A conveyor-belt service company cuts, joins and fits flat belting for packing lines and vacuum conveyors. Many of these belts need rows of round holes. Today they are punched by hand over a template, which is slow and wanders across a wide belt. The company builds its own workshop equipment and wants a CNC belt perforator for its branches, 30 a year.

Belts arrive as open lengths or as loops already joined, in PVC, polyurethane or rubber. One person must be able to load either kind without cutting a loop open. The workshops are indoors, at 5 to 40 °C, with belting dust. Cut-out pieces must not collect under the belt. The operators are trained belt fitters, not machinists.

The maker has the usual shops and suppliers of the machine-building trade: turning, casting, sheet metal, 3D printing, welding, moulding, milling, woodwork, grinding, plating, painting and electrical assembly.

| Need | Target or limit |
|---|---|
| Belt | 1 to 12 mm thick, up to 1,550 mm wide and 50 kg |
| Loops | from 2.0 m round |
| Holes | 6 mm, over a width of 1,350 mm |
| Hole position | ±0.5 mm |
| Pace | one hole every 2 s at 50 mm spacing |
| Speeds | tool 500 mm/s across, 200 mm/s up and down; belt 10 m/min |
| Thrust at the tool | 300 N |
| Height of the belt | 750 to 950 mm |
| Space in work and loading | 3.1 m long, 1.1 m deep, 1.8 m high |
| Mass | 800 kg at most |
| Supply | 230 V single phase, 32 A, 4.5 kW; air at 6 bar |
| Emergency stop | category 1, IEC 60204-1 |

---

**What a closed loop does to the frame**

A joined belt can only go on from one end, so whatever lies inside the loop must be free at that end. That rules out a table between two side frames, although it would be stiffer. I hang the table, feed rollers and backing on an arm from the left, and carry the tool on a separate beam above.

The arm is a 120 x 120 x 6 tube reaching 1,835 mm. About 150 kg of parts spread along it sag its tip by 1,470 x 1,835³ / (8 x 210,000 x 5.94 million) = 0.9 mm. A 50 kg belt at the tip adds 0.8 mm. A tube stiff enough to hold that to 0.1 mm would be about 300 mm deep and weigh 2.6 times as much. Instead a post folds up under the free end. Its roller climbs a ramp with 3 mm of lead, lifts the arm and stops just past centre. With the post up, 300 N at mid-span bends the arm about 0.01 mm.

The post carries about 550 N of arm, 500 N of belt and 300 N of thrust, or 1.35 kN. An 80 x 40 x 4 tube keeps about 675 mm² beside the hinge hole, so it sees 2 N/mm² against a yield of 235, and its slenderness of about 24 rules out buckling. A bolt latches it, and a switch sees the bolt.

The braces at the arm's root are cut back so that a loop can hang below them. The shortest line round everything inside the loop is about 1.6 m.

**Cutting the hole and losing the slug**

A punch through 12 mm of belt at a shear strength of 20 N/mm² needs π x 6 x 12 x 20 = 4.5 kN, fifteen times the allowed thrust, and a die that follows it inside the arm. A hollow rotating cutter needs no moving die. It dives 3 mm past the belt into a 10 mm slot between two aluminium strips. A sprung ejector pushes the slug out there, and a 45 degree chute leads it to a tray that pulls out at the free end.

The cutter is O1 tool steel, hardened and ground, in an ER20 collet. It is 8 mm across outside with a 6 mm bore, and is bevelled on the outside, so the edge cuts close to the bore's size. The spindle gives 1.5 kW at 6,000 rpm, so the edge runs at 1.9 m/s. A jointed nozzle cools it with air.

**Holding the belt on both sides of the hole**

One roller pair would leave the belt loose on one side of the cutter. I use two, 160 mm apart, which leaves 100 mm between 60 mm rollers for the collet nut and presser. The lower rollers are driven and fully covered. The upper ones carry separate bands and follow.

Two 40 mm cylinders close the nip at 1 bar: 2 x 126 N x 217/193 gives 283 N. The rollers' own weight roughly doubles it, so each pair presses with about 300 N. The bands are ground with a crown for that load. At 6 bar the cylinders lift with 247 N m, against some 60 N m of roller weight. The gap opens 41 mm at the rocker pivot and 23 mm at the rear pair, enough for a 12 mm belt.

The nip hangs from the uprights behind, so nothing joins it to the arm's tip.

**Three servo axes**

Across the belt, a 5 mm lead screw would need 6,000 rpm for 500 mm/s. A 20 mm screw with 20 mm lead needs 1,500 rpm, but over 1.9 m it whirls at about 700. A module 2 rack has neither limit. The 750 W servo gives 2.39 x 5 x 0.9 / 0.02 = 538 N. Taking 35 kg for carriage and head, 5 m/s² needs 175 N.

Thrust acts 215 mm in front of the rail seats. Over rails 112 mm apart that makes 576 N on each pair of size 20 blocks, a light load even for one block, which is rated at about 18 kN. The beam is a 150 x 150 x 8 tube; 300 N at mid-span bends it 0.012 mm.

Up and down, a 16 x 5 ball screw turns at 2,400 rpm and gives 2.7 kN. It needs at most 300 N to drill and about 130 N to lift the slide. The chosen motor has no brake, so a 0.75 N m brake sits on the screw. It holds 2π x 0.75 / 0.005 = 940 N.

For the feed, a 10:1 reducer and 2:1 toothed belts give 43 N m, or 1.4 kN at the roller surface. A 50 kg belt dragging at a friction of 0.3 needs 150 N. At a friction of 0.5 the nip grips with about 300 N, so the belt slips before the drive stalls.

**Thirty a year: tube, plate and shims**

This volume does not repay patterns or press tools. The frame is sawn S235 tube and laser-cut plate, welded and painted. Welding distorts, so accuracy comes afterwards: the upright caps are faced level, and the rail and rack seats are milled on the finished beam. One beam dowel sits in a hole and the other in a slot, so the beam locates without being forced.

Laminated 3 mm shims level the backing strips at six places each and take up the frame's tolerance at the right-hand bearings. Carriage and slide plates are milled 6061-T6 to keep moving mass down. Cabinet and covers are bent sheet. The roller journals are welded in and then ground between centres. A roller coverer grinds the polyurethane on those same journals.

Rails, screw, reducers, servos, spindle, pneumatics and switchgear are bought.

**Leads, air and stopping**

Leads for the carriage and head leave the cabinet inside the beam. Eight lines run in the long chain and two go on to the slide. With all motors at their rating the machine draws 4,500 / 230 / 0.7 = 28 A.

The emergency stop dumps the air and makes all drives brake at once. After 1 s it removes their torque, drops both contactors and sets the screw brake. The tool leaves its top position only with the nip down and the post latched.

**Building and looking after it**

The frame comes first, then beam, rails and rack, post, feed rollers, backing, nip and table. The head is built up on the carriage, and the cabinet and wiring come last. The feed motor's plate drops 20 mm for a belt change, and two jack screws retension the belts. A lubricator feeds the four cross-travel blocks; rack, vertical blocks and ball nut are greased by hand.

**Checked against the brief**

- Belt size: met. Roller faces are 1,732 mm long, the uprights that an open belt passes between stand 1,680 mm apart, and the smallest nip opening is 23 mm.
- 50 kg belt: met with the post up; with it folded the tip dips 0.8 mm further and the arm's root sees (500 x 1,835 + 1,470 x 918) / 99,000 = 23 N/mm², against a yield of 235.
- Loops from 2.0 m: met, about 1.6 m.
- Holes over 1,350 mm: met, with 1,535 mm of travel. Their 6 mm size is to be tested, since the bevel stretches the belt as it cuts.
- Hole position: to be tested, belt slip included.
- Pace: 2 x 95 / 200 + 50 / 500 = 1.05 s before ramps; to be timed.
- Speeds: met by the gearing, at 1,194 rpm across, 2,400 up and down and 1,061 for the belt, all below the motors' 3,000 rpm.
- 300 N thrust: met, the screw drive gives 2.7 kN. Whether the cutter gets through 12 mm of belt within 300 N is to be tested.
- Belt height: met, 845 mm.
- Space: met by the machine itself, missed in loading. Length is 2.41 m, or 2.78 m with the post folded; depth 0.97 m with leads; height 1.62 m. A wide loop sliding on, or the 1.75 m slug tray sliding out, needs free floor beyond the right end for that moment: 2.41 + 1.55 = 3.96 m in all for the loop and 4.16 m for the tray, against 3.1 m. Can the buyer's branches keep 1.1 m more floor free there, plus what the lifting stand takes beyond that?
- Mass: about 660 kg by estimate, to be weighed with the guard that is still missing.
- Supply: met, 28 A and 4.5 kW, with little current to spare; the axes move in turn, so at most 0.75 + 1.5 = 2.25 kW of rated motor power works at once. A servo's peak can draw 40 A for under 0.2 s, which the 32 A breaker carries. Air at 6 bar: met, 247 N m of lift against 60.
- Emergency stop: the circuit is laid out for category 1; to be tested.
- Thirty a year: the methods suit it, with drilling jigs, but no moulds or press tools; the shop hours for each machine are to be added up.
- Loading by one person: missed for belts over 25 kg, the usual limit for one lifter. Before release a wheeled lifting stand must be added that bears belts of up to 50 kg and passes loops over the edge guide; its reach, stability and floor space are to be worked out, then loading tested.
- Clearing of cut-outs, and work at 5 to 40 °C in dust: to be tested. First the cabinet's open air slots need a filter, which the model lacks, and its heat at 40 °C must be worked out with that filter.

Cutter and nips are open to hands, and that can't stay. Before release an interlocked guard must keep hands out whenever spindle, drives or nip can move; how belts pass it within the 1.1 m depth is to be worked out. The model still lacks both this guard and the lifting stand.

Some weak spots remain. A loop must be lifted over the right edge guide as it goes on, which stays open until the lifting stand does it. Cutters more than 8 mm across outside need narrower backing strips. The bands' crown suits only the 1 bar setting.

design.py (build123d, millimetres) builds the pieces and their assembly, and ends with product, the parts list, where each made piece names the folder of its shop programs. Part 1 of 5:

FILE: design.py
"""CNC belt perforator: cantilever roller table, rack-driven carriage, ball-screw drilling head."""
import math
from functools import cache

from build123d import *


X, Y, Z = Vector(1, 0, 0), Vector(0, 1, 0), Vector(0, 0, 1)

# ---------------------------------------------------------------- frame
DEPTH = 765
FRAME_X, BASE_END = 355, 2350
BASE_Z, BASE_TUBE, BASE_WALL = 120, 80, 5
DECK_T = 4
DECK_Z = BASE_Z + BASE_TUBE + DECK_T
BASE_RAIL_Y = (DECK_T + BASE_TUBE / 2, DEPTH - DECK_T - BASE_TUBE / 2)
BASE_CROSS_X = (FRAME_X + BASE_TUBE / 2, 1030, 1670)
FOOT_X, FOOT_PLATE = (505, 2270), (180, 88, 20)
FOOT_PLATE_Z = BASE_Z - FOOT_PLATE[2]
COLUMN, COLUMN_THIN, COLUMN_WALL = 150, 100, 6
COLUMN_X, COLUMN_MID = FRAME_X + COLUMN, FRAME_X + COLUMN / 2
COLUMN_TOP = 665
PLINTH_Z, PLINTH_Y, PLINTH_T = COLUMN_TOP + COLUMN_THIN, 90, 12
COLUMN_CAP_T = 1.5
UPRIGHT_Y, UPRIGHT_TOP, UPRIGHT_X, UPRIGHT_WALL = DEPTH - COLUMN, 935, 2260, 8
GUSSET, GUSSET_T = 150, 10
RISER = (190, 180, 19)  # faced from 20 after welding
RISER_END = (FRAME_X, 2340)
RISER_BOLTS, RISER_DOWEL, DOWEL_SLOT = [(178, 35), (178, 115), (30, 165), (95, 165)], (178, 75), 14
ARM, ARM_Y, ARM_Z, ARM_END, ARM_CAP_T = 120, 420, 650, 2340, 12
ROOT_W, BRACE_Y, BRACE_KNEE, BRACE_REACH = 65, 62, 596, 545
TABLE_TUBE, TABLE_TUBE_Y, TABLE_CAP_T = (100, 50, 4), 110, 10
RIB_X, TRAY_Y, TRAY_Z, TRAY, TRAY_T = (800, 1430, 2060), 310, 738, (1750, 96, 18), 1.5
WIRE_WAY_Z, AIR_WAY, AIR_X = 715, (82, 850.5), 383
DECK_DRAIN, GUSSET_HOLE = (860, 100), (62, 14)
SHIM_T = 3  # laminated shims, peeled or stacked to suit the welded frame

# ---------------------------------------------------------------- beam and X axis
BEAM, BEAM_WALL, BEAM_END, BEAM_CAP_T = 150, 8, 2335, 5
BEAM_Z = UPRIGHT_TOP + 2 * RISER[2]
BEAM_TOP = BEAM_Z + BEAM
PAD_T, DATUM_H = 10, 3  # the rails and the rack bear on shoulders or pins that high
PAD_Y = UPRIGHT_Y - PAD_T
UPPER_PAD, LOWER_PAD = (385, BEAM_END, 1089, 30), (360, 2330, 980, 60)  # from x, to x, lower edge, width
RAIL_PITCH = 60
X_RAIL, X_RAIL_HOLES, X_RAIL_LIP = (20, 17.5), 33, 15  # HGR20
X_RAILS = [(390, 1104), (365, 992)]  # left end, height
X_BLOCK, X_BLOCK_HOLES, X_BLOCK_X = (77.5, 44, 30), (36, 32), (772, 990)  # HGH20CA
MODULE, PINION_TEETH, RACK = 2, 20, 24
RACK_X, RACK_Z, RACK_TEETH = 387, 1016, (225, 83)
RACK_JOINT = RACK_X + RACK_TEETH[0] * math.pi * MODULE
RACK_HOLES = [405 + 80 * i for i in range(18)] + [1822 + 120 * i for i in range(5)]
PINION_R = MODULE * PINION_TEETH / 2
PINION_X, PINION_Z = 778, RACK_Z + RACK - MODULE + PINION_R
X_RANGE, X_RATIO, FEED_RATIO = (-340, 1195), 5, 10  # at the right end the air hose still clears the rocker
BUFFER = 15
DOG_X, DOG_Z, STOP_Y, STOP_FOOT = (736, 862), (1134, 1162), 642, 8
SENSOR_GAP = 2  # of the 4 mm that the switches reach
GUARD, GUARD_X, GUARD_Z = (12, 35, 37), 31, 1043  # cheeks beside the pinion
STOP_FACE = (DOG_X[0] + X_RANGE[0] - BUFFER, DOG_X[1] + X_RANGE[1] + BUFFER)
CABLE_SLOT_X, CABLE_WAY_Z, CABLE_WAY_D = 440, 1048, 65

# ---------------------------------------------------------------- head
HEAD_X, TOOL_Y, TIP_Z = 937, 390, 937
BELT_Z, DIVE, OVERTRAVEL = 845, 3, 8  # the cutter dives through the belt into a slot; the buffers lie that much further down
Z_RANGE, Z_STOP, Z_BUFFER = (BELT_Z - DIVE - OVERTRAVEL - TIP_Z, 7), (12, 40), (24, 18)
LIMIT_SWITCH, DATUM_PIN, DATUM_PIN_Z = (10, 28, 16), (6, 20), (1040, 1268)
CARRIAGE_T, CARRIAGE_X, CARRIAGE_Z, CARRIAGE_WAIST = 20, (725, 1035), (962, 1374), 840
CARRIAGE_BACK = PAD_Y - X_BLOCK[2]
CARRIAGE_Y = CARRIAGE_BACK - CARRIAGE_T
REDUCER_PLATE = (106, 998, 1135, 12)  # width, lower and upper edge, thickness
REDUCER_Y = CARRIAGE_Y - REDUCER_PLATE[3]
REDUCER_PILOT, REDUCER_CIRCLE, REDUCER_SHAFT = 50, 70, (20, 60)
ANGLE_RISE, ANGLE_BACK, INLINE_L = 90, 48, 100
SERVO, SERVO_L, SERVO_PILOT, SERVO_CIRCLE, SERVO_SHAFT = 80, 92, 70, 90, (19, 35)  # 80 frame
TOP_PLATE = (180, 92, 18)
Z_RAIL, Z_RAIL_HOLES, Z_RAIL_LIP, Z_RAIL_X = (15, 15), 6, 20, 78  # HGR15
Z_BLOCK, Z_BLOCK_HOLES, Z_BLOCK_Z = (61.4, 34, 28), (26, 26), (1100, 1225)  # HGH15CA
SPACER_T, SLIDE_T, SLIDE_W, SLIDE_Z = 22, 15, 194, (1033, 1355)
SLIDE_BACK = CARRIAGE_Y - Z_BLOCK[2] - SPACER_T
SLIDE_Y = SLIDE_BACK - SLIDE_T
SUPPORT_H, SUPPORT_HOLES, LEAD, BALL_NUT_D = 25, 46, 5, 28  # BK12, BF12, SFU1605
SCREW_Y = CARRIAGE_Y - SUPPORT_H
FLOATING_Z, FIXED_Z, BRAKE_Z, COUPLING_Z = 965, 1247, 1302, 1330
NUT_Z, NUT_BLOCK = 1222, (90, 45, 40)
SPINDLE_D, SPINDLE_Z, COLLET_Z = 80, (1040, 1235), 982
SADDLE_Z, SADDLE_T, SADDLE_W = (1080, 1165), 30, 112
CUTTER_D, CUTTER_BORE, CUTTER_L, CUTTER_BEVEL = 8, 6, 75, 15
CUTTER_CUP, CUTTER_NECK, CUTTER_SHANK, SPRING_BORE = 13, (3.1, 17), (10, 42), 5  # depth; then diameters and heights
EJECTOR_D, EJECTOR_COLLAR, EJECTOR_SPRING = 3, (4.8, 4), dict(wire=0.7, outer=4.8, active_coils=34, free_length=55, fitted_length=44)
PRESSER_D, PRESSER_X, PRESSER_Z, PRESSER_SEAT, PRESSER_TRAVEL = 8, 1004, (1005, 1076), 1015, 24
PRESSER_SPRING = dict(wire=0.8, outer=9, active_coils=14, free_length=58, fitted_length=44)
COVER_T, COVER_W, COVER_Y, COVER_Z, PILLAR_FLATS = 1.5, 204, 325, (1030, 1358), 10
COVER_DEPTH = 156  # clears the ram of the press brake
PILLARS = [(HEAD_X + side * 88, z) for side in (-1, 1) for z in (1040, 1148, 1262)] + [(HEAD_X, 1262)]
NOZZLE_AT = Vector(HEAD_X + COVER_W / 2, 370, 1120)
NOZZLE_PATH = [(14, 0), (24, -26), (52, -58), (74, -86), (76, -110), (60, -133), (28, -147), (0, -154)]
NOZZLE_AIM = Vector(-28, 0, -6)

# ---------------------------------------------------------------- rollers, nip and table
ROLLER_D, CORE_D, CORE_WALL, ROLLER_X = 60, 50, 8, (567, 2299)
FEED_CORE_D, CORE_BORE, PLUG_L, BOND, RELIEF = 54, CORE_D - 2 * CORE_WALL, 70, 0.1, (2, 0.2)
ROLLER_L, ROLLER_SPAN = ROLLER_X[1] - ROLLER_X[0], 160
ROLLER_Y = (TOOL_Y - ROLLER_SPAN / 2, TOOL_Y + ROLLER_SPAN / 2)
FEED_Z, NIP_Z = BELT_Z - ROLLER_D / 2, BELT_Z + ROLLER_D / 2
BAND, BAND_PITCH, BANDS = 50, 107, 15
BEARING_PLATE, BEARING_PLATE_X = (240, 772, 843, 20), (COLUMN_X, 2320)  # width, lower and upper edge, thickness
BEARINGS = {"6005": (25, 32, 47, 12), "6003": (17, 22.8, 35, 10), "6002": (15, 20.4, 32, 9)}  # bore, inner ring, outside, width
TIGHT, DOWEL_D = 0.02, 8  # interference of bearing seats and dowel holes
# Every milled edge and the mouth of every bore is broken 0.3 as a lead-in, but drawn sharp
JOURNAL_END, PULLEY_BORE, KEY, KEY_FLOOR, END_FLOAT = 404, 24, (8, 7, 25), 8, 1
PULLEY_TEETH, BELT_PITCH, BELT_W, PULLEY_W, PULLEY_X = (24, 48), 5, 25, 31, (438, 407)  # HTD 450-5M-25
FEED_MOTOR_Z, STAND_X, STAND_T, STAND_W, STAND_TOP = 922, 392, 10, 140, 50
BELT_DROP, BELT_TAKE_UP, STAND_BOLTS, JACK_Y, JACK_T = 20, 2, [(side * 53, v) for side in (-1, 1) for v in (-38, 12)], 38, 8
BACKING_TUBE, BACKING_WALL, BACKING_TUBE_X, BACKING_X = 40, 5, 572, (535, BEARING_PLATE_X[1] - SHIM_T - 12)
BACKING, SLUG_SLOT, BACKING_HOLE = (35, 20), 10, 23  # two strips with a slot between them
BACKING_Y = (TOOL_Y - SLUG_SLOT / 2 - BACKING[0], TOOL_Y + SLUG_SLOT / 2)
PROP_X, PROP_Y, PROP = [590 + 330 * i for i in range(6)], [y + BACKING_HOLE for y in BACKING_Y], (12, 2.5)
CHUTE_X, CHUTE_Z, CHUTE_Y = (562, 2300), ARM_Z + ARM + BACKING_TUBE, (350, 398, 430)  # lip, bend and rear edge
PROP_TOP, PROP_FOOT = BELT_Z - BACKING[1] - SHIM_T, (ARM_Z + ARM, CHUTE_Z + TRAY_T)
PILLOW_H, PILLOW_HOLES, PILLOW_FOOT, PILLOW_X = 32, 90, 10, (485, 2312)  # KP005
SHAFT_D, SHAFT_X, SHAFT_Y, SHAFT_Z = 25, (465, 2365), UPRIGHT_Y - PILLOW_H, 918
SHAFT_GROUND, LEVER_SCREW_LEAN = SHAFT_D - 0.06, 35  # leaves room for the chrome
LEVER_T, LEVER_X, LEVER_HUB, NIP_LIFT = 15, (507, 2344), 24, 12
LEVER_DIP = (SLIDE_BACK + 5 - SHAFT_Y, 3, 30)  # the upper edge passes under the slide plate at full plunge on the thickest belt
ROCKER, ROCKER_X = (230, 50, 20), (543, 2323)
TILT_PIN, TILT_HOLE, TILT_OFFSET = 45, 13, 1.7  # the rockers level out on a thick belt, but the rear roller can't sag when lifted
CYLINDER_Y, CYLINDER_Z, STROKE = 800, (660, 890), 50
BARREL_R, REED_REACH, REED_Z = 21.5, 30, (108, 73)  # up the left barrel: nip closed on any belt and nip lifted
TAIL, LUG = (Vector(CYLINDER_Y - SHAFT_Y, z - SHAFT_Z) for z in CYLINDER_Z[::-1])
ROD_IN = round((TAIL - LUG).length - (TAIL.rotate(Axis.Z, -NIP_LIFT) - LUG).length + 0.1, 1)  # the piston's end stop sets the lift
SHOULDER = (12, 16)  # ISO 7379, M10
FRONT_D, FRONT_WALL, FRONT_Y = 50, 2, 0
FRONT_Z = BELT_Z - FRONT_D / 2
SIDE_T, SIDE_FRONT, SIDE_TOP = 12, -28, 850
TABLE_X = (COLUMN_X + SIDE_T, ARM_END - SIDE_T)
TABLE, TABLE_Y, TABLE_SLOTS = (160, 30), 165, (-60, -20, 20, 60)
BAR_D, BAR_Y, BAR_Z = 16, 45, 834
GUIDE_X, GUIDE_W, BLADE_Y = (598, 822), 30, (65, 268)
HOOD_X, HOOD = 478, [(95, 856), (95, 925), (165, 996), (526, 996), (526, 849)]
HOOD_T, CLINCH_D = 1.5, 5.4

# ---------------------------------------------------------------- post
POST, POST_X, POST_Z, POST_PIN_Z, POST_CAP_T = (40, 80, 4), 2320, (220, 617), 238, 20
HINGE_BASE, EAR_T, SLEEVE = (52, 170, 6), 10, (24, 18, 82)
POST_PAD, POST_PAD_Z = (6, 40, 35), 255
POST_PIN_D, PIN_HEAD, FRICTION_WASHER, DISC_SPRING = 16, (20, 10), (30, 2), (25, 12.2, 1.5, 1.8)  # the last: fitted height
EAR_Y = (ARM_Y - SLEEVE[2] / 2 - FRICTION_WASHER[1] - 1 - EAR_T / 2, ARM_Y + SLEEVE[2] / 2 + FRICTION_WASHER[1] + EAR_T / 2)
TRACK_ROLLER, TRACK_X, TRACK_Z = (8, 24, 15), POST_X - 6, 629  # NATR8, past centre so that the arm's weight keeps the post home
RAMP_X, RAMP_W, RAMP_LEAD, RAMP_T = (2255, ARM_END), 24, 3, 16
LATCH_X, LATCH_Z, KEEPER_Z, KEEPER_H, KEEPER_BORE, ARM_WAY_Z = 2350, 590, 654, 34, (12.5, 18), 745
KEEPER_T, KEEPER_SILL, KEEPER_WINDOW = 22, 4, (21, 4)  # the window's width and corner radius

# ---------------------------------------------------------------- cabinet
SHEET, CABINET_Z, KNEE, DESK = 2, (100, 1130), 880, 250
DOOR, DOOR_Y, DOOR_Z, DOOR_T = 15, (45, 715), (165, 855), 1.5
DOOR_HINGE, DOOR_HINGE_Z, LOCK_AT = (-8.5, 724), (270, 750), (85, 510)
PANEL_X, PANEL_Y, PANEL_Z, PANEL_T, STUD_L = 333, (100, 660), (200, 820), 4, 16
DUCT, DUCT_Z, DUCT_PITCH, DUCT_SLOTS, PANEL_MID = 60, (600, 385), 15, 33, 380
ROW_Z = (735, 492, 280)
BOARD, BOARD_HOLES, BOARD_LIFT, STANDOFF_D = (150, 90, 1.6), (140, 80), 8, 4.2
BOARD_EDGE, BOARD_SOCKETS = 37, {  # slot of the duct, lower or upper edge
    "supply": (4, -1), "safety": (3, -1), "oiler": (1, -1), "post": (0, -1), "nip down": (-1, -1), "nip up": (-2, -1), "stop": (-3, -1), "start": (-4, -1),
    "controller": (3, 1), "head": (0, 1), "pressure": (-2, 1), "nip valve": (-3, 1), "air valve": (-4, 1)}
SCREEN, GLASS, SCREEN_AT = (276, 204), (222, 126), (175, 209)
BUTTON_X, BUTTON_UP = (62, 136, 210, 284), 52
INLET_X, INLET_Z = (64, 136, 208), 152
MAINS_D, PLUG_R = 13, 31
PLUG_AT = Vector(812, 388, DECK_Z + PLUG_R)
REGULATOR_AT, VALVES_AT = (160, 791), [(137, 542), (137, 325)]
NIP_REGULATOR_AT, PORT, PORT_H, HOLDING_T = (276, 330), (13.2, 1.337, 9), 18, 28  # G1/4: diameter, pitch and depth
FAN_AT, OILER_AT, ISOLATOR_AT, BACK_WAY = (175, 1000), (120, 560), (330, 950), (270, 430)

# ---------------------------------------------------------------- cable chains, 25 x 57
LINK, LINK_H, LINK_W, LINK_BEND, CHAIN_R, TONGUE = 47.5, 45, 70, (-2, 50), 59, 40
X_CHAIN_AT, X_CHAIN_RISE, X_CHAIN_END, X_LINKS = Vector(532.5, 695, BEAM_TOP + LINK_H / 2), 184, 1002, 47
BRACKET_T = 3
Z_CHAIN_AT, Z_CHAIN_END, Z_LINKS = Vector(1083, CARRIAGE_BACK + BRACKET_T + LINK_H / 2, 1290), 1262, 15
SHELF_Z = X_CHAIN_AT.Z + X_CHAIN_RISE - LINK_H / 2
JUNCTION_AT, DISTRIBUTOR_AT = (872, 1250), (885, 1185)
X_LANES = {"x power": (8, -20, -7), "x encoder": (6, -7, -7), "z power": (8, 7, -7), "z encoder": (6, 20, -7),  # diameter, across, outward
           "head": (7, -20, 7), "oil": (4, -7, 7), "spindle": (10, 7, 7), "air": (8, 20, 7)}
Z_LANES = {"spindle": (10, 9, 0), "air": (8, -13, 0)}
TONGUE_T, CLAMP_FOOT = 3, 2

# ---------------------------------------------------------------- screws
PITCH = {3: 0.5, 4: 0.7, 5: 0.8, 6: 1, 8: 1.25, 10: 1.5, 12: 1.75, 16: 2}
CLEARANCE = {3: 3.4, 4: 4.5, 5: 5.5, 6: 6.6, 8: 9, 10: 11}
CAP_HEAD = {3: 5.5, 4: 7, 5: 8.5, 6: 10, 8: 13, 10: 16}
BUTTON_HEAD = {3: 5.7, 4: 7.6, 5: 9.5, 6: 10.5, 8: 14}
SOCKET = {3: 2.5, 4: 3, 5: 4, 6: 5, 8: 6, 10: 8, 12: 10}
STANDARD = {"Cap": "ISO4762", "Button": "ISO7380", "Countersunk": "ISO10642", "Set": "ISO4026"}
SUNK_HEAD = 2.24  # diameters across the head of a countersunk screw
# Set screws, shoulder screws and all screws on moving links go in with threadlocker


def facing(point, way, x_dir=None):
    """A place whose z points that way."""
    return Location(Plane(Vector(point), x_dir=x_dir or (Y if abs(Vector(way).X) > 0.9 else X), z_dir=way))


def square(w, h):
    return [(u * w / 2, v * h / 2) for u in (-1, 1) for v in (-1, 1)]


def bolt_circle(d):
    return square(d / math.sqrt(2), d / math.sqrt(2))


class Screws:
    """Like screws of one joint: where their heads bear, the way the heads face, and the thickness that they clamp."""
    sets = []

    def __init__(self, kind, d, length, grip, way, points, body="frame"):
        self.kind, self.d, self.length, self.grip, self.way, self.body = kind, d, length, grip, Vector(way), body
        self.piece = f"{kind} screw M{d}x{length}"
        self.places = [facing(p, self.way) for p in points]
        before = sum(len(s.places) for s in Screws.sets if s.piece == self.piece)
        self.names = [f"{self.piece}-{before + i + 1}" for i in range(len(points))]
        Screws.sets.append(self)


def on(place, points, z=0):
    return [(place * Pos(u, v, z)).position for u, v in points]


# ---------------------------------------------------------------- places of the pieces that screws go into
RISERS = [Pos(x, UPRIGHT_Y, UPRIGHT_TOP) for x in RISER_END]
X_BLOCKS = [facing((x, PAD_Y, z), -Y) for _, z in X_RAILS for x in X_BLOCK_X]
Z_BLOCKS = [facing((HEAD_X + side * Z_RAIL_X, CARRIAGE_Y, z), -Y, Z) for side in (-1, 1) for z in Z_BLOCK_Z]
X_STOPS = [Pos(STOP_FACE[0], STOP_Y, BEAM_TOP), Pos(STOP_FACE[1], STOP_Y, BEAM_TOP) * Rot(0, 0, 180)]
ANGLE_REDUCER = facing((PINION_X, REDUCER_Y, PINION_Z), Y, -X)
FEED_REDUCER = facing((STAND_X, TOOL_Y, FEED_MOTOR_Z), X, -Z)
SERVOS = [facing((PINION_X, REDUCER_Y - ANGLE_BACK, PINION_Z + ANGLE_RISE), -Z, -X),
          facing((HEAD_X, SCREW_Y, CARRIAGE_Z[1] + TOP_PLATE[2]), -Z, -X), FEED_REDUCER * Pos(0, 0, -INLINE_L)]
SADDLES = [Pos(HEAD_X, TOOL_Y, z) for z in SADDLE_Z]
BEARING_PLATES = [Pos(x, TOOL_Y, FEED_Z) for x in BEARING_PLATE_X]
LEVERS = [Pos(x, SHAFT_Y, SHAFT_Z) for x in LEVER_X]
ROCKERS = [Pos(ROCKER_X[0], TOOL_Y, NIP_Z), Pos(ROCKER_X[1], TOOL_Y, NIP_Z) * Rot(0, 180, 0)]
PILLOWS = [facing((x, SHAFT_Y, SHAFT_Z), X) for x in PILLOW_X]
CYLINDER_X = [x - SHOULDER[1] / 2 for x in LEVER_X]
GUIDES = [Pos(x, BAR_Y, BAR_Z) for x in GUIDE_X]
ROLLER_PULLEYS = [facing((x, y, FEED_Z), X) for x, y in zip(PULLEY_X, ROLLER_Y)]
MOTOR_PULLEY = FEED_REDUCER * Pos(0, 0, PULLEY_X[1] - STAND_X)
PINION_TURN = math.degrees(((PINION_X - RACK_X) % (math.pi * MODULE)) / PINION_R)
PINION_SHAFT = ANGLE_REDUCER * Rot(0, 0, PINION_TURN)
DESK_FACE = facing((0, 0, KNEE), (0, -1, 1), X)
BUTTONS = [DESK_FACE * Pos(x, BUTTON_UP) for x in BUTTON_X]


def on_axis(z):
    return Pos(HEAD_X, SCREW_Y, z)


def on_panel(y, z):
    return facing((PANEL_X, y, z), -X, -Y)


def on_front(x, z):
    return facing((x, SHEET, z), Y, -X)


def on_risers(points):
    return [(x + side * u, UPRIGHT_Y + v, UPRIGHT_TOP) for x, side in zip(RISER_END, (1, -1)) for u, v in points]


# Switchgear: place across the backplate, row, and width, height, depth
GEAR = {"Servo drive": ((605, 530, 455), 0, (60, 150, 150)), "Inverter": ((365,), 0, (80, 150, 130)),
        "Power supply": ((590,), 1, (60, 110, 113)), "Branch breakers": ((500,), 1, (90, 85, 70)), "Motion controller": ((365,), 1, (150, 100, 80)), "Safety relay": ((230,), 1, (75, 99, 114)),
        "Breaker": ((605,), 2, (36, 85, 70)), "Line filter": ((530,), 2, (50, 85, 62)), "Terminal strip": ((425,), 2, (120, 60, 58)),
        "Contactor": ((305, 245), 2, (45, 78, 90))}
GEAR_AT = {name: [on_panel(y, ROW_Z[row]) for y in ys] for name, (ys, row, _) in GEAR.items()}
BOARD_AT = on_panel(215, 715) * Pos(0, 0, BOARD_LIFT)
DUCTS = [on_panel(PANEL_MID, z) for z in DUCT_Z]
DIN_RAILS = [on_panel(PANEL_MID, z) for z in ROW_Z[1:]]
FAN = facing((FAN_AT[0], DEPTH - SHEET, FAN_AT[1]), -Y)
OILER = facing((OILER_AT[0], DEPTH, OILER_AT[1]), Y, -X)
NIP_REGULATOR = facing((NIP_REGULATOR_AT[0], DEPTH, NIP_REGULATOR_AT[1]), Y, -X)
NIP_VALVE, BLOW_VALVE = (on_front(*at) for at in VALVES_AT)
OUTLETS = [on_front(*REGULATOR_AT) * facing((20, 0, 28), X, Z), BLOW_VALVE * facing((-11, 0, PORT_H), -X, Z)]
LIMIT_AT = facing((HEAD_X + NUT_BLOCK[0] / 2 + SENSOR_GAP + LIMIT_SWITCH[0] / 2, CARRIAGE_Y, NUT_Z - NUT_BLOCK[2] + Z_RANGE[0] + OVERTRAVEL - 1), -Y)  # trips 1 below a hole
LIMIT_WAY = (LIMIT_AT.position.X, 1190)
ISOLATOR, LOCK = facing((SHEET, *ISOLATOR_AT), X), facing((-DOOR, *LOCK_AT), X)
LUG_T, EARTH = 1.6, {  # earth points on bare metal: where the lug lies, and the sheet that its screw passes
    "backplate": (on_panel(470, 212), PANEL_T), "cabinet": (facing((FRAME_X - SHEET - STUD_L, 395, 150), -X, -Y), 0),
    "frame": (facing((FRAME_X - SHEET, 720, 300), -X), SHEET), "door": (facing((DOOR_T - DOOR + STUD_L, 670, 230), X, -Y), 0)}
JUNCTION, DISTRIBUTOR = (facing((x, CARRIAGE_BACK, z), Y, -X) for x, z in (JUNCTION_AT, DISTRIBUTOR_AT))

AT = {
    "Base rail": Pos(FRAME_X, BASE_RAIL_Y[0], BASE_Z + BASE_TUBE / 2),
    "Base end": Pos(BASE_END - DECK_T - BASE_TUBE / 2, DECK_T + BASE_TUBE, BASE_Z + BASE_TUBE / 2),
    "Deck": Pos(FRAME_X, 0, DECK_Z),
    "Front column": Pos(COLUMN_MID, COLUMN_THIN / 2, DECK_Z),
    "Middle column": Pos(COLUMN_MID, ARM_Y, DECK_Z),
    "Column head": Pos(COLUMN_MID, COLUMN_CAP_T, COLUMN_TOP + COLUMN_THIN / 2),
    "Column cap": Pos(COLUMN_MID, 0, COLUMN_TOP + COLUMN_THIN / 2),
    "Left upright": Pos(COLUMN_MID, DEPTH - COLUMN / 2, DECK_Z),
    "Right upright": Pos(UPRIGHT_X, DEPTH - COLUMN / 2, DECK_Z),
    "Plinth side": Pos(COLUMN_X - PLINTH_T, PLINTH_Y, PLINTH_Z),
    "Motor stand": Pos(STAND_X - STAND_T, TOOL_Y, FEED_MOTOR_Z),
    "Motor plate": Pos(STAND_X, TOOL_Y, FEED_MOTOR_Z),
    "Jack bar": Pos(STAND_X, TOOL_Y, FEED_MOTOR_Z + STAND_TOP),
    "Arm": Pos(COLUMN_X, ARM_Y, ARM_Z + ARM / 2),
    "Arm cap": Pos(ARM_END - ARM_CAP_T, ARM_Y, ARM_Z + ARM / 2),
    "Bearing lug": Pos(BACKING_X[1], TOOL_Y, ARM_Z + ARM),
    "Backing tube": Pos(BACKING_TUBE_X, PROP_Y[1], CHUTE_Z - BACKING_TUBE / 2),
    "Backing strip": Pos(BACKING_X[0], BACKING_Y[0], BELT_Z - BACKING[1]),
    "Slug chute": Pos(CHUTE_X[0], CHUTE_Y[1], CHUTE_Z),
    "Table tube": Pos(COLUMN_X, TABLE_TUBE_Y, PLINTH_Z + TABLE_TUBE[1] / 2),
    "Table tube cap": Pos(TABLE_X[1] - SHIM_T - TABLE_CAP_T, TABLE_TUBE_Y, PLINTH_Z + TABLE_TUBE[1] / 2),
    "Table": Pos(COLUMN_X + 2, TABLE_Y, BELT_Z),
    "Left side plate": Pos(COLUMN_X, FRONT_Y, SIDE_TOP),
    "Right side plate": Pos(TABLE_X[1], FRONT_Y, SIDE_TOP),
    "Guide bar": Pos(TABLE_X[0], BAR_Y, BAR_Z),
    "Beam": Pos(FRAME_X, DEPTH - BEAM / 2, BEAM_Z + BEAM / 2),
    "Left beam foot": Pos(RISER_END[0], UPRIGHT_Y, BEAM_Z - RISER[2]),
    "Right beam foot": Pos(RISER_END[1], UPRIGHT_Y, BEAM_Z - RISER[2]),
    "Upper pad": Pos(UPPER_PAD[0], PAD_Y, UPPER_PAD[2]),
    "Lower pad": Pos(LOWER_PAD[0], PAD_Y, LOWER_PAD[2]),
    "Long rack": Pos(RACK_X, PAD_Y, RACK_Z),
    "Short rack": Pos(RACK_JOINT, PAD_Y, RACK_Z),
    "Nip shaft": Pos(SHAFT_X[0], SHAFT_Y, SHAFT_Z),
    "Post": Pos(POST_X, ARM_Y, POST_PIN_Z),
    "Post stop": Pos(TRACK_X, ARM_Y, ARM_Z - SHIM_T),
    "Hinge base": Pos(POST_X + 2, ARM_Y, DECK_Z),
    "Latch": Pos(LATCH_X, ARM_Y, LATCH_Z),
    "Keeper": Pos(LATCH_X, ARM_Y, KEEPER_Z),
    "Carriage plate": Pos(HEAD_X, CARRIAGE_Y, CARRIAGE_Z[0]),
    "Reducer plate": Pos(PINION_X, REDUCER_Y, PINION_Z),
    "Stop dog": Pos(DOG_X[0], CARRIAGE_BACK, DOG_Z[0]),
    "Top plate": on_axis(CARRIAGE_Z[1]),
    "Brake bracket": on_axis(BRAKE_Z),
    "Nut block": on_axis(NUT_Z),
    "Slide plate": Pos(HEAD_X, SLIDE_Y, SLIDE_Z[0]),
    "Presser guide": Pos(PRESSER_X, TOOL_Y, PRESSER_Z[0]),
    "Head cover": Pos(HEAD_X, COVER_Y, COVER_Z[0]),
    "Carriage bracket": Pos(HEAD_X, CARRIAGE_BACK, SHELF_Z),
    "Slide bracket": Pos(Z_CHAIN_AT.X, SLIDE_BACK, Z_CHAIN_END),
    "Drive hood": Pos(FRAME_X, 0, BELT_Z),
    "Hood side": Pos(HOOD_X, 0, BELT_Z),
    "Cabinet front": Pos(0, 0, CABINET_Z[0]),
    "Cabinet back": Pos(0, DEPTH - SHEET, CABINET_Z[0]),
    "Cabinet left wall": Pos(0, 0, CABINET_Z[0]),
    "Cabinet right wall": Pos(FRAME_X - SHEET, 0, CABINET_Z[0]),
    "Door": Pos(-DOOR, DOOR_Y[0], DOOR_Z[0]),
    "Backplate": Pos(PANEL_X, PANEL_Y[0], PANEL_Z[0]),
}

BEAM_BOLTS = Screws("Cap", 10, 35, RISER[2], -Z, on_risers(RISER_BOLTS))
COLUMN_CAP_SCREWS = Screws("Button", 3, 8, COLUMN_CAP_T, -Y, [(COLUMN_MID, 0, z) for z in (COLUMN_TOP + 3, PLINTH_Z - 3)])
X_RAIL_SCREWS = Screws("Cap", 5, 16, 9, -Y, [(x + X_RAIL_LIP + RAIL_PITCH * i, PAD_Y - 9, z) for x, z in X_RAILS for i in range(X_RAIL_HOLES)])
RACK_SCREWS = Screws("Cap", 6, 25, 17, -Y, [(x, PAD_Y - 17, RACK_Z + 10) for x in RACK_HOLES])
X_STOP_SCREWS = Screws("Countersunk", 5, 16, STOP_FOOT, Z, [p for at in X_STOPS for p in on(at, [(22, 0), (41, 0)], STOP_FOOT)])
X_BLOCK_SCREWS = Screws("Cap", 5, 20, 14, -Y, [p for at in X_BLOCKS for p in on(at, square(*X_BLOCK_HOLES), X_BLOCK[2] + 14)], "carriage")
DOG_SCREWS = Screws("Cap", 6, 25, 13, -Y, [(x, CARRIAGE_BACK - 13, sum(DOG_Z) / 2) for x in (757, 825)], "carriage")
GUARD_SCREWS = Screws("Cap", 4, 25, 13, -Y, [(PINION_X + side * GUARD_X, CARRIAGE_BACK - 13, GUARD_Z + z) for side in (-1, 1) for z in (9, GUARD[2] - 9)], "carriage")
ANGLE_SCREWS = Screws("Cap", 6, 16, 5, Y, on(ANGLE_REDUCER, bolt_circle(REDUCER_CIRCLE), 5), "carriage")
MESH_SCREWS = Screws("Cap", 6, 25, REDUCER_PLATE[3], -Y, [(PINION_X + side * 46, REDUCER_Y, z) for side in (-1, 1) for z in (1010, 1120)], "carriage")
SERVO_SCREWS = [Screws("Cap", 6, 20, 8, -at.z_axis.direction, on(at, bolt_circle(SERVO_CIRCLE), -8), body) for at, body in zip(SERVOS, ("carriage", "carriage", "frame"))]
PINION_SET = Screws("Set", 6, 6, 0, PINION_SHAFT.x_axis.direction * -1, on(PINION_SHAFT, [(-16, 0)], 33), "x pinion")
TOP_SCREWS = Screws("Cap", 8, 35, TOP_PLATE[2], Z, [(HEAD_X + side * 78, CARRIAGE_Y + CARRIAGE_T / 2, CARRIAGE_Z[1] + TOP_PLATE[2]) for side in (-1, 1)], "carriage")
Z_RAIL_SCREWS = Screws("Cap", 4, 20, 10, -Y, [(HEAD_X + side * Z_RAIL_X, CARRIAGE_Y - 10, CARRIAGE_Z[0] + Z_RAIL_LIP + RAIL_PITCH * i) for side in (-1, 1) for i in range(Z_RAIL_HOLES)], "carriage")
FIXED_SCREWS = Screws("Cap", 6, 45, 34, -Y, [(HEAD_X + u, CARRIAGE_Y - 34, FIXED_Z + 12.5 + v) for u, v in square(SUPPORT_HOLES, 13)], "carriage")
FLOATING_SCREWS = Screws("Cap", 6, 45, 34, -Y, [(HEAD_X + side * SUPPORT_HOLES / 2, CARRIAGE_Y - 34, FLOATING_Z + 10) for side in (-1, 1)], "carriage")
BRAKE_BRACKET_SCREWS = Screws("Cap", 5, 25, 14, Y, [(HEAD_X + side * 25, CARRIAGE_Y + 14, BRAKE_Z - 6) for side in (-1, 1)], "carriage")
BRAKE_SCREWS = Screws("Cap", 3, 30, 22, Z, on(on_axis(BRAKE_Z), [(-20, 0), (20, 0)], 22), "carriage")
BRAKE_SET = Screws("Set", 3, 4, 0, -Y, on(on_axis(BRAKE_Z), [(0, -9)], 24.5), "z screw")
NUT_SCREWS = Screws("Cap", 5, 20, 10, Z, on(on_axis(NUT_Z), bolt_circle(38), 10), "slide")
NUT_BLOCK_SCREWS = Screws("Cap", 6, 20, 8, -Y, [(HEAD_X + u, SLIDE_BACK - 8, NUT_Z - NUT_BLOCK[2] / 2 + v) for u, v in square(60, 20)], "slide")
Z_BLOCK_SCREWS = Screws("Cap", 4, 35, 30.5, -Y, [p for at in Z_BLOCKS for p in on(at, square(*Z_BLOCK_HOLES), Z_BLOCK[2] + 30.5)], "slide")
SADDLE_SCREWS = Screws("Cap", 6, 25, 8, Y, [(HEAD_X + u, SLIDE_Y + 8, z) for z in SADDLE_Z for u in (-45, 0, 45)], "slide")
CLAMP_SCREWS = Screws("Cap", 6, 40, 26, -Y, [(HEAD_X + side * 50, TOOL_Y - 25, z) for z in SADDLE_Z for side in (-1, 1)], "slide")
PRESSER_SCREWS = Screws("Cap", 5, 20, 9, Y, [(PRESSER_X, SLIDE_Y + 9, z) for z in (1044, 1066)], "slide")
PRESSER_PLUG = Screws("Set", 12, 12, 0, Z, [(PRESSER_X, TOOL_Y, PRESSER_Z[1])], "slide")
CUTTER_PLUG = Screws("Set", 6, 10, 0, Z, [(HEAD_X, TOOL_Y, TIP_Z + CUTTER_L)], "spindle")
LIMIT_SCREWS = Screws("Cap", 3, 25, LIMIT_SWITCH[2], -Y, on(LIMIT_AT, [(0, -14), (0, -24)], LIMIT_SWITCH[2]), "carriage")
PILLAR_SCREWS = Screws("Cap", 4, 20, 10, Y, [(x, SLIDE_Y + 10, z) for x, z in PILLARS], "slide")
COVER_SCREWS = Screws("Button", 4, 10, COVER_T, -Y, [(x, COVER_Y, z) for x, z in PILLARS], "slide")
SLIDE_BRACKET_SCREWS = Screws("Button", 5, 12, BRACKET_T, Y, [(1015, SLIDE_BACK + BRACKET_T, z) for z in (1285, 1318)], "slide")
CARRIAGE_BRACKET_SCREWS = Screws("Button", 5, 12, BRACKET_T, Y, [(x, CARRIAGE_BACK + BRACKET_T, z) for x, z in ((985, 1250), (985, 1280), (1026, 1250))], "carriage")
JUNCTION_SCREWS = Screws("Cap", 4, 16, 6, Y, on(JUNCTION, [(0, -34), (0, 34)], 6), "carriage")
DISTRIBUTOR_SCREWS = Screws("Cap", 4, 25, 16, Y, on(DISTRIBUTOR, [(-26, 0), (14, 0)], 16), "carriage")
CHAIN_SCREWS = [Screws("Button", 5, length, CLAMP_FOOT + TONGUE_T + bracket, way, [seat + way * (CLAMP_FOOT + TONGUE_T) + across * side * 18 for side in (-1, 1)], body)
                for length, bracket, way, seat, across, body in (
    (12, 0, Z, Vector(X_CHAIN_AT.X - TONGUE, X_CHAIN_AT.Y, BEAM_TOP), Y, "frame"),
    (16, BRACKET_T, Z, Vector(X_CHAIN_END - TONGUE, X_CHAIN_AT.Y, SHELF_Z), Y, "carriage"),
    (16, BRACKET_T, Y, Vector(Z_CHAIN_AT.X, CARRIAGE_BACK + BRACKET_T, Z_CHAIN_AT.Z - TONGUE), X, "carriage"),
    (16, BRACKET_T, -Y, Vector(Z_CHAIN_AT.X, SLIDE_BACK, Z_CHAIN_END - TONGUE), X, "slide"))]
BEARING_PLATE_SCREWS = [Screws("Cap", 8, length, BEARING_PLATE[3] + shim, X, [(x + BEARING_PLATE[3], TOOL_Y + u, 808 + v) for u, v in square(76, 36)])
                        for x, length, shim in zip(BEARING_PLATE_X, (30, 35), (0, SHIM_T))]
BACKING_SCREWS = [Screws("Cap", 6, length, BELT_Z - 7 - seat, Z, [(x, y, BELT_Z - 7) for x in PROP_X]) for length, y, seat in zip((75, 35), PROP_Y, (ARM_Z + ARM, CHUTE_Z))]
PULLEY_SETS = [Screws("Set", 6, 20, 0, -Y, on(at, [(-PULLEY_BORE / 2 - 20, 0)], PULLEY_W / 2), body) for at, body in zip(ROLLER_PULLEYS, ("front feed", "rear feed"))]
MOTOR_PULLEY_SET = Screws("Set", 4, 6, 0, Z, on(MOTOR_PULLEY, [(-16, 0)], PULLEY_W), "feed pulley")
STAND_SCREWS = Screws("Cap", 6, 20, STAND_T, X, on(FEED_REDUCER, bolt_circle(REDUCER_CIRCLE), STAND_T))
WASHER_T = 1.6
PLATE_SCREWS = Screws("Cap", 8, 20, STAND_T + WASHER_T, X, [(STAND_X + STAND_T + WASHER_T, TOOL_Y + u, FEED_MOTOR_Z + v) for u, v in STAND_BOLTS])
JACK_SCREWS = Screws("Cap", 5, 30, JACK_T + 2 * BELT_TAKE_UP, Z, on(AT["Jack bar"], [(STAND_T / 2, side * JACK_Y) for side in (-1, 1)], JACK_T))
TABLE_SCREWS = Screws("Cap", 6, 12, TABLE_TUBE[2], -Z, [(x, TABLE_Y + v, PLINTH_Z + TABLE_TUBE[1] - TABLE_TUBE[2]) for x in (650, 1170, 1690, 2210) for v in TABLE_SLOTS[:2]])
LEFT_SIDE_SCREWS = Screws("Cap", 6, 20, SIDE_T, X, [(TABLE_X[0], 35, z) for z in (684, 746)])
RIGHT_SIDE_SCREWS = Screws("Cap", 8, 25, SIDE_T + SHIM_T, X, [(ARM_END, TABLE_TUBE_Y + side * 28, PLINTH_Z + TABLE_TUBE[1] / 2) for side in (-1, 1)])
STUB_SCREWS, BAR_SCREWS = ([Screws("Cap", 8, 25, SIDE_T, way, [(x, y, z)]) for way, x in ((-X, COLUMN_X), (X, ARM_END))] for y, z in ((FRONT_Y, FRONT_Z), (BAR_Y, BAR_Z)))
BLADE_SCREWS = [Screws("Cap", 5, 25, 14, Z, [(x + side * 7, 75, BELT_Z + 14.5) for side in (-1, 1)], body) for x, body in zip(GUIDE_X, ("left guide", "right guide"))]
PILLOW_SCREWS = Screws("Button", 8, 20, PILLOW_FOOT, -Y, [(x, UPRIGHT_Y - PILLOW_FOOT, SHAFT_Z + side * PILLOW_HOLES / 2) for x in PILLOW_X for side in (-1, 1)])
PILLOW_SETS = Screws("Set", 5, 5, 0, -Y, [(x - 13, SHAFT_Y - SHAFT_GROUND / 2 - 5, SHAFT_Z) for x in PILLOW_X], "nip")
LEVER_SCREWS = [Screws("Cap", 5, 20, 0, way, [Vector(x + LEVER_T / 2, SHAFT_Y, SHAFT_Z) + way * (SHAFT_GROUND / 2 + 20) for x in LEVER_X], "nip")
                for way in (Z.rotate(Axis.X, side * LEVER_SCREW_LEAN) for side in (-1, 1))]
HINGE_SCREWS = Screws("Cap", 8, 20, HINGE_BASE[2] + DECK_T, Z, [(2312, ARM_Y + side * 72, DECK_Z + HINGE_BASE[2]) for side in (-1, 1)])
RAMP_SCREWS = Screws("Cap", 6, 20, RAMP_T - 7 + SHIM_T, -Z, [(RAMP_X[0] + u, ARM_Y, ARM_Z - SHIM_T - RAMP_T + 7) for u in (10, 32)])
LATCH_SCREWS = Screws("Button", 4, 8, 3, X, [(POST_X + POST[0] / 2 + 3, ARM_Y + u, LATCH_Z + v) for u, v in square(36, 36)], "post")
KEEPER_SCREWS = Screws("Cap", 6, 30, KEEPER_T, X, [(ARM_END + KEEPER_T, ARM_Y + side * 16, KEEPER_Z + 14) for side in (-1, 1)])
CABINET_BOLTS = Screws("Cap", 6, 12, SHEET, -X, [(FRAME_X - SHEET, y, z) for y in (75, 685) for z in (260, 620)])
HOOD_TOP_SCREWS = Screws("Button", 4, 8, HOOD_T, X, [(FRAME_X + HOOD_T, y, 1007) for y in (195, 345, 495)])
HOOD_FOOT_SCREWS = Screws("Button", 4, 10, HOOD_T, Z, [(COLUMN_X - PLINTH_T / 2, y, BELT_Z + HOOD_T) for y in (120, 240)])
PANEL_SCREWS = Screws("Cap", 6, 12, PANEL_T, -X, [(PANEL_X, PANEL_MID + u, sum(PANEL_Z) / 2 + v) for u, v in square(536, 596)])
DRIVE_SCREWS = Screws("Button", 4, 8, 3, -X, [p for name in ("Servo drive", "Inverter") for at in GEAR_AT[name] for p in on(at, [(0, -80), (0, 80)], 3)])
DUCT_SCREWS = Screws("Button", 4, 6, 2, -X, [p for at in DUCTS for p in on(at, [(-200, 0), (200, 0)], 2)])
DIN_SCREWS = Screws("Button", 4, 6, 1, -X, [p for at in DIN_RAILS for p in on(at, [(-230, 0), (0, 0), (250, 0)], 1)])
EARTH_SCREWS = {name: Screws("Button", 6, 12, LUG_T + sheet, at.z_axis.direction, on(at, [(0, 0)], LUG_T), "door" if name == "door" else "frame") for name, (at, sheet) in EARTH.items()}
BOARD_SCREWS = Screws("Button", 3, 6, BOARD[2], -X, on(BOARD_AT, square(*BOARD_HOLES), BOARD[2]))
REGULATOR_SCREWS = Screws("Button", 5, 10, SHEET, -Y, on(on_front(*REGULATOR_AT), [(-12, 0), (12, 0)], -SHEET))
VALVE_SCREWS = Screws("Button", 4, 10, SHEET, -Y, [p for at in VALVES_AT for p in on(on_front(*at), [(0, -10), (0, 10)], -SHEET)])
HOLDING_SCREWS = Screws("Cap", 4, 35, HOLDING_T, X, [(VALVES_AT[0][0] + 11 + HOLDING_T, SHEET + PORT_H + side * 8, VALVES_AT[0][1]) for side in (-1, 1)])
NIP_REGULATOR_SCREWS = Screws("Button", 5, 10, SHEET, -Y, on(NIP_REGULATOR, [(-12, 0), (12, 0)], -SHEET))
FAN_SCREWS = Screws("Button", 4, 10, SHEET, Y, on(FAN, square(105, 105), -SHEET))
OILER_SCREWS = Screws("Cap", 6, 12, SHEET, -Y, on(OILER, [(-45, 70), (45, 70)], -SHEET))
TONGUE_SCREW = Screws("Button", 5, 8, 3, X, [(SHEET + 3, *LOCK_AT)], "lock")
ISOLATOR_SCREWS = Screws("Button", 4, 12, SHEET + 4, -X, on(ISOLATOR, square(48, 48), -SHEET - 4))

BUFFERS = [at * facing((0, 0, sum(DOG_Z) / 2 - BEAM_TOP), X) for at in X_STOPS]
Z_STOPS = [facing((HEAD_X + u, CARRIAGE_BACK, z), -Y) for z, us in ((NUT_Z - NUT_BLOCK[2] + Z_RANGE[0] - Z_BUFFER[0] / 2, (-30, 30)), (NUT_Z + Z_RANGE[1] + Z_STOP[0] / 2, (-42,))) for u in us]
DATUM_PINS = [facing((HEAD_X + u, CARRIAGE_Y - DATUM_H, z), Y) for u, z in (  # for both Z rails and both supports of the screw
    *((side * (Z_RAIL_X - Z_RAIL[0] / 2 - DATUM_PIN[0] / 2), z) for side in (-1, 1) for z in DATUM_PIN_Z), *((-30 - DATUM_PIN[0] / 2, z) for z in (FIXED_Z + 12.5, FLOATING_Z + 10)))]
TOP_PINS = [facing((HEAD_X + side * 55, CARRIAGE_Y + CARRIAGE_T / 2, CARRIAGE_Z[1]), -Z) for side in (-1, 1)]
LEVER_PINS = [facing((x + LEVER_T / 2, SHAFT_Y, SHAFT_Z + LEVER_HUB), -Z) for x in LEVER_X]
SENSORS = [*(facing((x, STOP_Y, BEAM_TOP + STOP_FOOT + SENSOR_GAP), Z) for x in (DOG_X[0] + 20, DOG_X[1] - 20)),
           facing((HEAD_X + 40, SLIDE_BACK + NUT_BLOCK[1] + SENSOR_GAP, NUT_Z + 3), Y), facing((LATCH_X, ARM_Y, KEEPER_Z + KEEPER_BORE[1] - SENSOR_GAP), Z, Y)]
SHOULDER_SCREWS = ([facing((LEVER_X[0], TOOL_Y, NIP_Z), -X), facing((LEVER_X[1] + LEVER_T, TOOL_Y, NIP_Z), X)]
                   + [facing((x - SHOULDER[1], CYLINDER_Y, CYLINDER_Z[1]), -X) for x in LEVER_X] + [facing((x, CYLINDER_Y, CYLINDER_Z[0]), X) for x in LEVER_X])


# ---------------------------------------------------------------- sketches and features
# A sketch lies across its axis: (y, z) across "x", (x, z) across "y", (x, y) across "z".
def outline(points):
    """A polygon; a third number rounds that corner."""
    with BuildSketch() as sketch:
        Polygon(*[p[:2] for p in points], align=None)
        for p in points:
            if len(p) > 2 and p[2]:
                fillet(sketch.vertices().sort_by_distance((*p[:2], 0))[0], p[2])
    return sketch.sketch


def rect(u0, u1, v0, v1, r=0):
    return outline([(u0, v0, r), (u1, v0, r), (u1, v1, r), (u0, v1, r)])


def rects(w, h, *at, r=0):
    with BuildSketch() as sketch:
        with Locations(*(at or [(0, 0)])):
            RectangleRounded(w, h, r) if r else Rectangle(w, h)
    return sketch.sketch


def circles(d, *at):
    with BuildSketch() as sketch:
        with Locations(*(at or [(0, 0)])):
            Circle(d / 2)
    return sketch.sketch


def slots(length, width, *at, turn=0):
    with BuildSketch() as sketch:
        with Locations(*(at or [(0, 0)])):
            SlotOverall(length, width, rotation=turn)
    return sketch.sketch


def hexagon(flats, turn=0):
    with BuildSketch() as sketch:
        RegularPolygon(flats / 2, 6, major_radius=False, rotation=turn)
    return sketch.sketch


def box_section(w, h, wall):
    """Cold-formed hollow section."""
    with BuildSketch() as sketch:
        RectangleRounded(w, h, 1.5 * wall)
        RectangleRounded(w - 2 * wall, h - 2 * wall, 0.5 * wall, mode=Mode.SUBTRACT)
    return sketch.sketch


def folded(path, t):
    """Section of a sheet that lies left of the path, bent at an inner radius of one thickness."""
    ways = [(Vector(b) - Vector(a)).normalized() for a, b in zip(path, path[1:])]
    near, far = [], []
    for p, a, b in zip(path, ways[:1] + ways, ways + ways[-1:]):
        turn = a.cross(b).Z
        q = Vector(p) + Z.cross(a + b) * (t / (1 + a.dot(b)))
        near.append((*p, 0 if abs(turn) < 1e-6 else 2 * t if turn > 0 else t))
        far.append((q.X, q.Y, 0 if abs(turn) < 1e-6 else t if turn > 0 else 2 * t))
    return outline(near + far[::-1])


def pad(sketch, axis, start, end, mode=Mode.ADD):
    plane, way = {"x": (Plane.YZ.offset(start), X), "y": (Plane.XZ.offset(-start), Y), "z": (Plane.XY.offset(start), Z)}[axis]
    extrude(plane * sketch, amount=end - start, dir=way, mode=mode)


def cut(sketch, axis, start, end):
    pad(sketch, axis, start, end, Mode.SUBTRACT)


def spin(points, mode=Mode.ADD):
    """Revolves a profile of (radius, z) about z."""
    revolve(Plane.XZ * outline(points), Axis.Z, mode=mode)


@cache
def bore_shape(points):
    with BuildPart() as tool:
        spin(points)
    return tool.part

def bores(at, places, points):
    with Locations(*[at.inverse() * p for p in places]):
        add(bore_shape(tuple(points)), mode=Mode.SUBTRACT)


def clear(at, *sets, sunk=False):
    """Clearance holes for those screws in the piece placed at `at`; sunk: counterbored for the heads."""
    for s in sets:
        r, head = CLEARANCE[s.d] / 2, CAP_HEAD[s.d] / 2 + 0.5
        cone = SUNK_HEAD * s.d / 2
        mouth = [(r, r - cone), (cone, 0), (0, 0)] if s.kind == "Countersunk" else [(r, 0), (head, 0), (head, 12), (0, 12)] if sunk else [(r, 0), (0, 0)]
        bores(at, s.places, [(0, -s.grip - 0.5), (r, -s.grip - 0.5)] + mouth)


def drilled(at, places, d, depth):
    """Plain holes that run from each place along its z."""
    bores(at, places, [(0, -1), (d / 2, -1), (d / 2, depth), (0, depth)])


def tapped(at, places, d, start, depth, through=False, pitch=None):
    """Tapped holes from `start` below each place; a blind one is drilled three pitches deeper than its thread."""
    pitch = pitch or PITCH[d]
    core, end = (d - pitch) / 2, -start - depth
    floor = [(0, end)] if through else [(core, end), (core, end - 3 * pitch), (0, end - 3 * pitch - core * math.tan(math.radians(20)))]
    bores(at, places, [(0, 1 - start), (d / 2, 1 - start), (d / 2, end)] + floor)


def tap(at, *sets, through=0):
    """Tapped holes for those screws; through: the wall that they pass right through."""
    for s in sets:
        tapped(at, s.places, s.d, s.grip, through + 0.5 if through else s.length - s.grip + 2 * PITCH[s.d], bool(through))


def sockets(at, *sets):
    """The tapped holes of a bought unit."""
    for s in sets:
        tapped(at, s.places, s.d, s.grip, s.length - s.grip + (0 if s.kind == "Set" else 1.5), True)


def set_hole(at, screws, wall):
    """A radial tapped hole in a hub, from its bore out through its wall."""
    tapped(at, screws.places, screws.d, screws.length - wall, wall + 1.5, True)


# ================================================================ frame: sawn tube and laser-cut plate, welded
def make_base_rail():
    with BuildPart() as part:
        pad(box_section(BASE_TUBE, BASE_TUBE, BASE_WALL), "x", 0, BASE_END - FRAME_X - 2 * DECK_T)
        cut(circles(18, *[(x - FRAME_X, 0) for x in FOOT_X]), "z", -BASE_TUBE, 0)  # room for the feet's stems
    return part.part


def make_base_cross():
    with BuildPart() as part:
        pad(box_section(BASE_TUBE, BASE_TUBE, BASE_WALL), "y", 0, DEPTH - 2 * (DECK_T + BASE_TUBE))
        cut(circles(7, (0, 60)), "z", -BASE_TUBE, 0)  # vent for welding
    return part.part


def make_base_end():
    with BuildPart() as part:
        add(make_base_cross())
        tap(AT["Base end"], HINGE_SCREWS, through=BASE_WALL)
    return part.part


def make_deck():
    length, skirt, bend = BASE_END - FRAME_X, DECK_Z - BASE_Z, 2 * DECK_T
    with BuildPart() as part:
        pad(folded([(DEPTH, -skirt), (DEPTH, 0), (0, 0), (0, -skirt)], DECK_T), "x", 0, length - bend)
        pad(folded([(length, -skirt), (length, 0), (length - 40, 0)], DECK_T), "y", bend, DEPTH - bend)
        cut(circles(10, (DECK_DRAIN[0] - FRAME_X, DECK_DRAIN[1])), "z", -DECK_T, 0)
        clear(AT["Deck"], HINGE_SCREWS)
    return part.part


def foot_plate(stem):
    with BuildPart() as part:
        pad(rect(0, FOOT_PLATE[0], -FOOT_PLATE[1] / 2, FOOT_PLATE[1] / 2, 4), "z", 0, FOOT_PLATE[2])
        cut(circles(16, (stem, 0)), "z", 0, FOOT_PLATE[2])  # M16
    return part.part


def make_left_foot_plate():
    return foot_plate(FOOT_X[0] - FRAME_X)


def make_right_foot_plate():
    return foot_plate(FOOT_X[1] - BASE_END + FOOT_PLATE[0])


def make_front_column():
    with BuildPart() as part:
        pad(box_section(COLUMN, COLUMN_THIN, COLUMN_WALL), "z", 0, COLUMN_TOP - DECK_Z)
        tap(AT["Front column"], CABINET_BOLTS, through=COLUMN_WALL)
    return part.part


def make_middle_column():
    with BuildPart() as part:
        pad(box_section(COLUMN, COLUMN, COLUMN_WALL), "z", 0, COLUMN_TOP - DECK_Z)
        cut(circles(7, (0, 60)), "x", -COLUMN, 0)  # vent for welding
    return part.part


def make_column_head():
    at = AT["Column head"]
    with BuildPart() as part:
        pad(box_section(COLUMN, COLUMN_THIN, COLUMN_WALL), "y", 0, UPRIGHT_Y - COLUMN_CAP_T)
        cut(circles(25, (ARM_Y - at.position.Y, WIRE_WAY_Z - at.position.Z)), "x", -COLUMN, COLUMN)  # way into the arm
        tap(at, COLUMN_CAP_SCREWS)
        tap(at, LEFT_SIDE_SCREWS, through=COLUMN_WALL)
    return part.part


def make_column_cap():
    with BuildPart() as part:
        pad(rects(COLUMN, COLUMN_THIN, r=3), "y", 0, COLUMN_CAP_T)
        clear(AT["Column cap"], COLUMN_CAP_SCREWS)
    return part.part


def upright(at):
    with BuildPart() as part:
        pad(box_section(COLUMN, COLUMN, UPRIGHT_WALL), "z", 0, UPRIGHT_TOP - DECK_Z)
        tap(at, PILLOW_SCREWS, CABINET_BOLTS, EARTH_SCREWS["frame"], through=UPRIGHT_WALL)
    return part.part


def make_left_upright():
    return upright(AT["Left upright"])


def make_right_upright():
    return upright(AT["Right upright"])


def make_upright_cap():
    length, depth, t = RISER
    with BuildPart() as part:
        pad(rect(0, length, 0, depth, 3), "z", 0, t)
        cut(circles(CLEARANCE[10], *RISER_BOLTS), "z", 0, t)
        cut(circles(DOWEL_D - TIGHT, RISER_DOWEL), "z", 0, t)
    return part.part


def make_right_upright_cap():
    with BuildPart() as part:
        add(make_upright_cap())
        mirror(about=Plane.YZ, mode=Mode.REPLACE)
    return part.part


def make_gusset():
    with BuildPart() as part:
        pad(outline([(0, 0), (GUSSET, 0), (GUSSET, 12), (12, GUSSET), (0, GUSSET)]), "y", -GUSSET_T / 2, GUSSET_T / 2)
        cut(circles(7, GUSSET_HOLE), "y", -GUSSET_T, GUSSET_T)
    return part.part


def brace(knee, top, reach):
    with BuildPart() as part:
        pad(outline([(0, 0), (ROOT_W, 0), (ROOT_W, knee - DECK_Z, 6), (reach, top - DECK_Z - 5), (reach, top - DECK_Z), (0, top - DECK_Z)]), "y", 0, GUSSET_T)
    return part.part


def make_table_brace():
    return brace(BRACE_KNEE, PLINTH_Z, BRACE_REACH)


def make_arm_brace():
    return brace(520, ARM_Z, 400)


def make_arm():
    with BuildPart() as part:
        pad(box_section(ARM, ARM, COLUMN_WALL), "x", 0, ARM_END - ARM_CAP_T - COLUMN_X)
        tap(AT["Arm"], RAMP_SCREWS, BACKING_SCREWS[0], through=COLUMN_WALL)
    return part.part


def make_arm_cap():
    with BuildPart() as part:
        pad(rects(ARM, ARM, r=9), "x", 0, ARM_CAP_T)
        tap(AT["Arm cap"], KEEPER_SCREWS, through=ARM_CAP_T)
        cut(circles(14, (0, ARM_WAY_Z - ARM_Z - ARM / 2)), "x", 0, ARM_CAP_T)  # lead of the post switch
    return part.part


def make_post_stop():
    """The ramp on which the post's roller lifts the sagging arm, its level seat, and the nose that stops the post."""
    start, end, nose = (x - TRACK_X for x in (*RAMP_X, POST_X - POST[0] / 2))
    seat = TRACK_Z + TRACK_ROLLER[1] / 2 - ARM_Z + SHIM_T
    with BuildPart() as part:
        pad(outline([(start, 0), (start, -RAMP_T), (nose, -RAMP_T), (nose, seat, 3.2), (3, seat, 40), (end, seat + RAMP_LEAD), (end, 0)]), "y", -RAMP_W / 2, RAMP_W / 2)
        clear(AT["Post stop"], RAMP_SCREWS, sunk=True)
    return part.part


def make_post_shim():
    with BuildPart() as part:
        pad(rect(RAMP_X[0] - TRACK_X, RAMP_X[1] - TRACK_X, -RAMP_W / 2, RAMP_W / 2, 2), "z", 0, 1)
        clear(AT["Post stop"], RAMP_SCREWS)
    return part.part


def make_bearing_lug():
    with BuildPart() as part:
        pad(outline([(-47, 0), (47, 0), (47, 70, 5), (-47, 70, 5)]), "x", 0, BEARING_PLATE_X[1] - SHIM_T - BACKING_X[1])
        tap(AT["Bearing lug"], BEARING_PLATE_SCREWS[1], through=12)
    return part.part


def make_backing_tube():
    with BuildPart() as part:
        pad(box_section(BACKING_TUBE, BACKING_TUBE, BACKING_WALL), "x", 0, BACKING_X[1] - BACKING_TUBE_X)
        tap(AT["Backing tube"], BACKING_SCREWS[1], through=BACKING_WALL)
    return part.part


def make_table_tube():
    with BuildPart() as part:
        pad(box_section(*TABLE_TUBE), "x", 0, TABLE_X[1] - SHIM_T - TABLE_CAP_T - COLUMN_X)
        clear(AT["Table tube"], TABLE_SCREWS)
        cut(circles(13, *[(p.position.X - COLUMN_X, p.position.Y - TABLE_TUBE_Y) for p in TABLE_SCREWS.places]), "z", -TABLE_TUBE[1], 0)  # for screws and key
    return part.part


def make_table_tube_cap():
    with BuildPart() as part:
        pad(rects(*TABLE_TUBE[:2], r=6), "x", 0, TABLE_CAP_T)
        tap(AT["Table tube cap"], RIGHT_SIDE_SCREWS, through=TABLE_CAP_T)
    return part.part
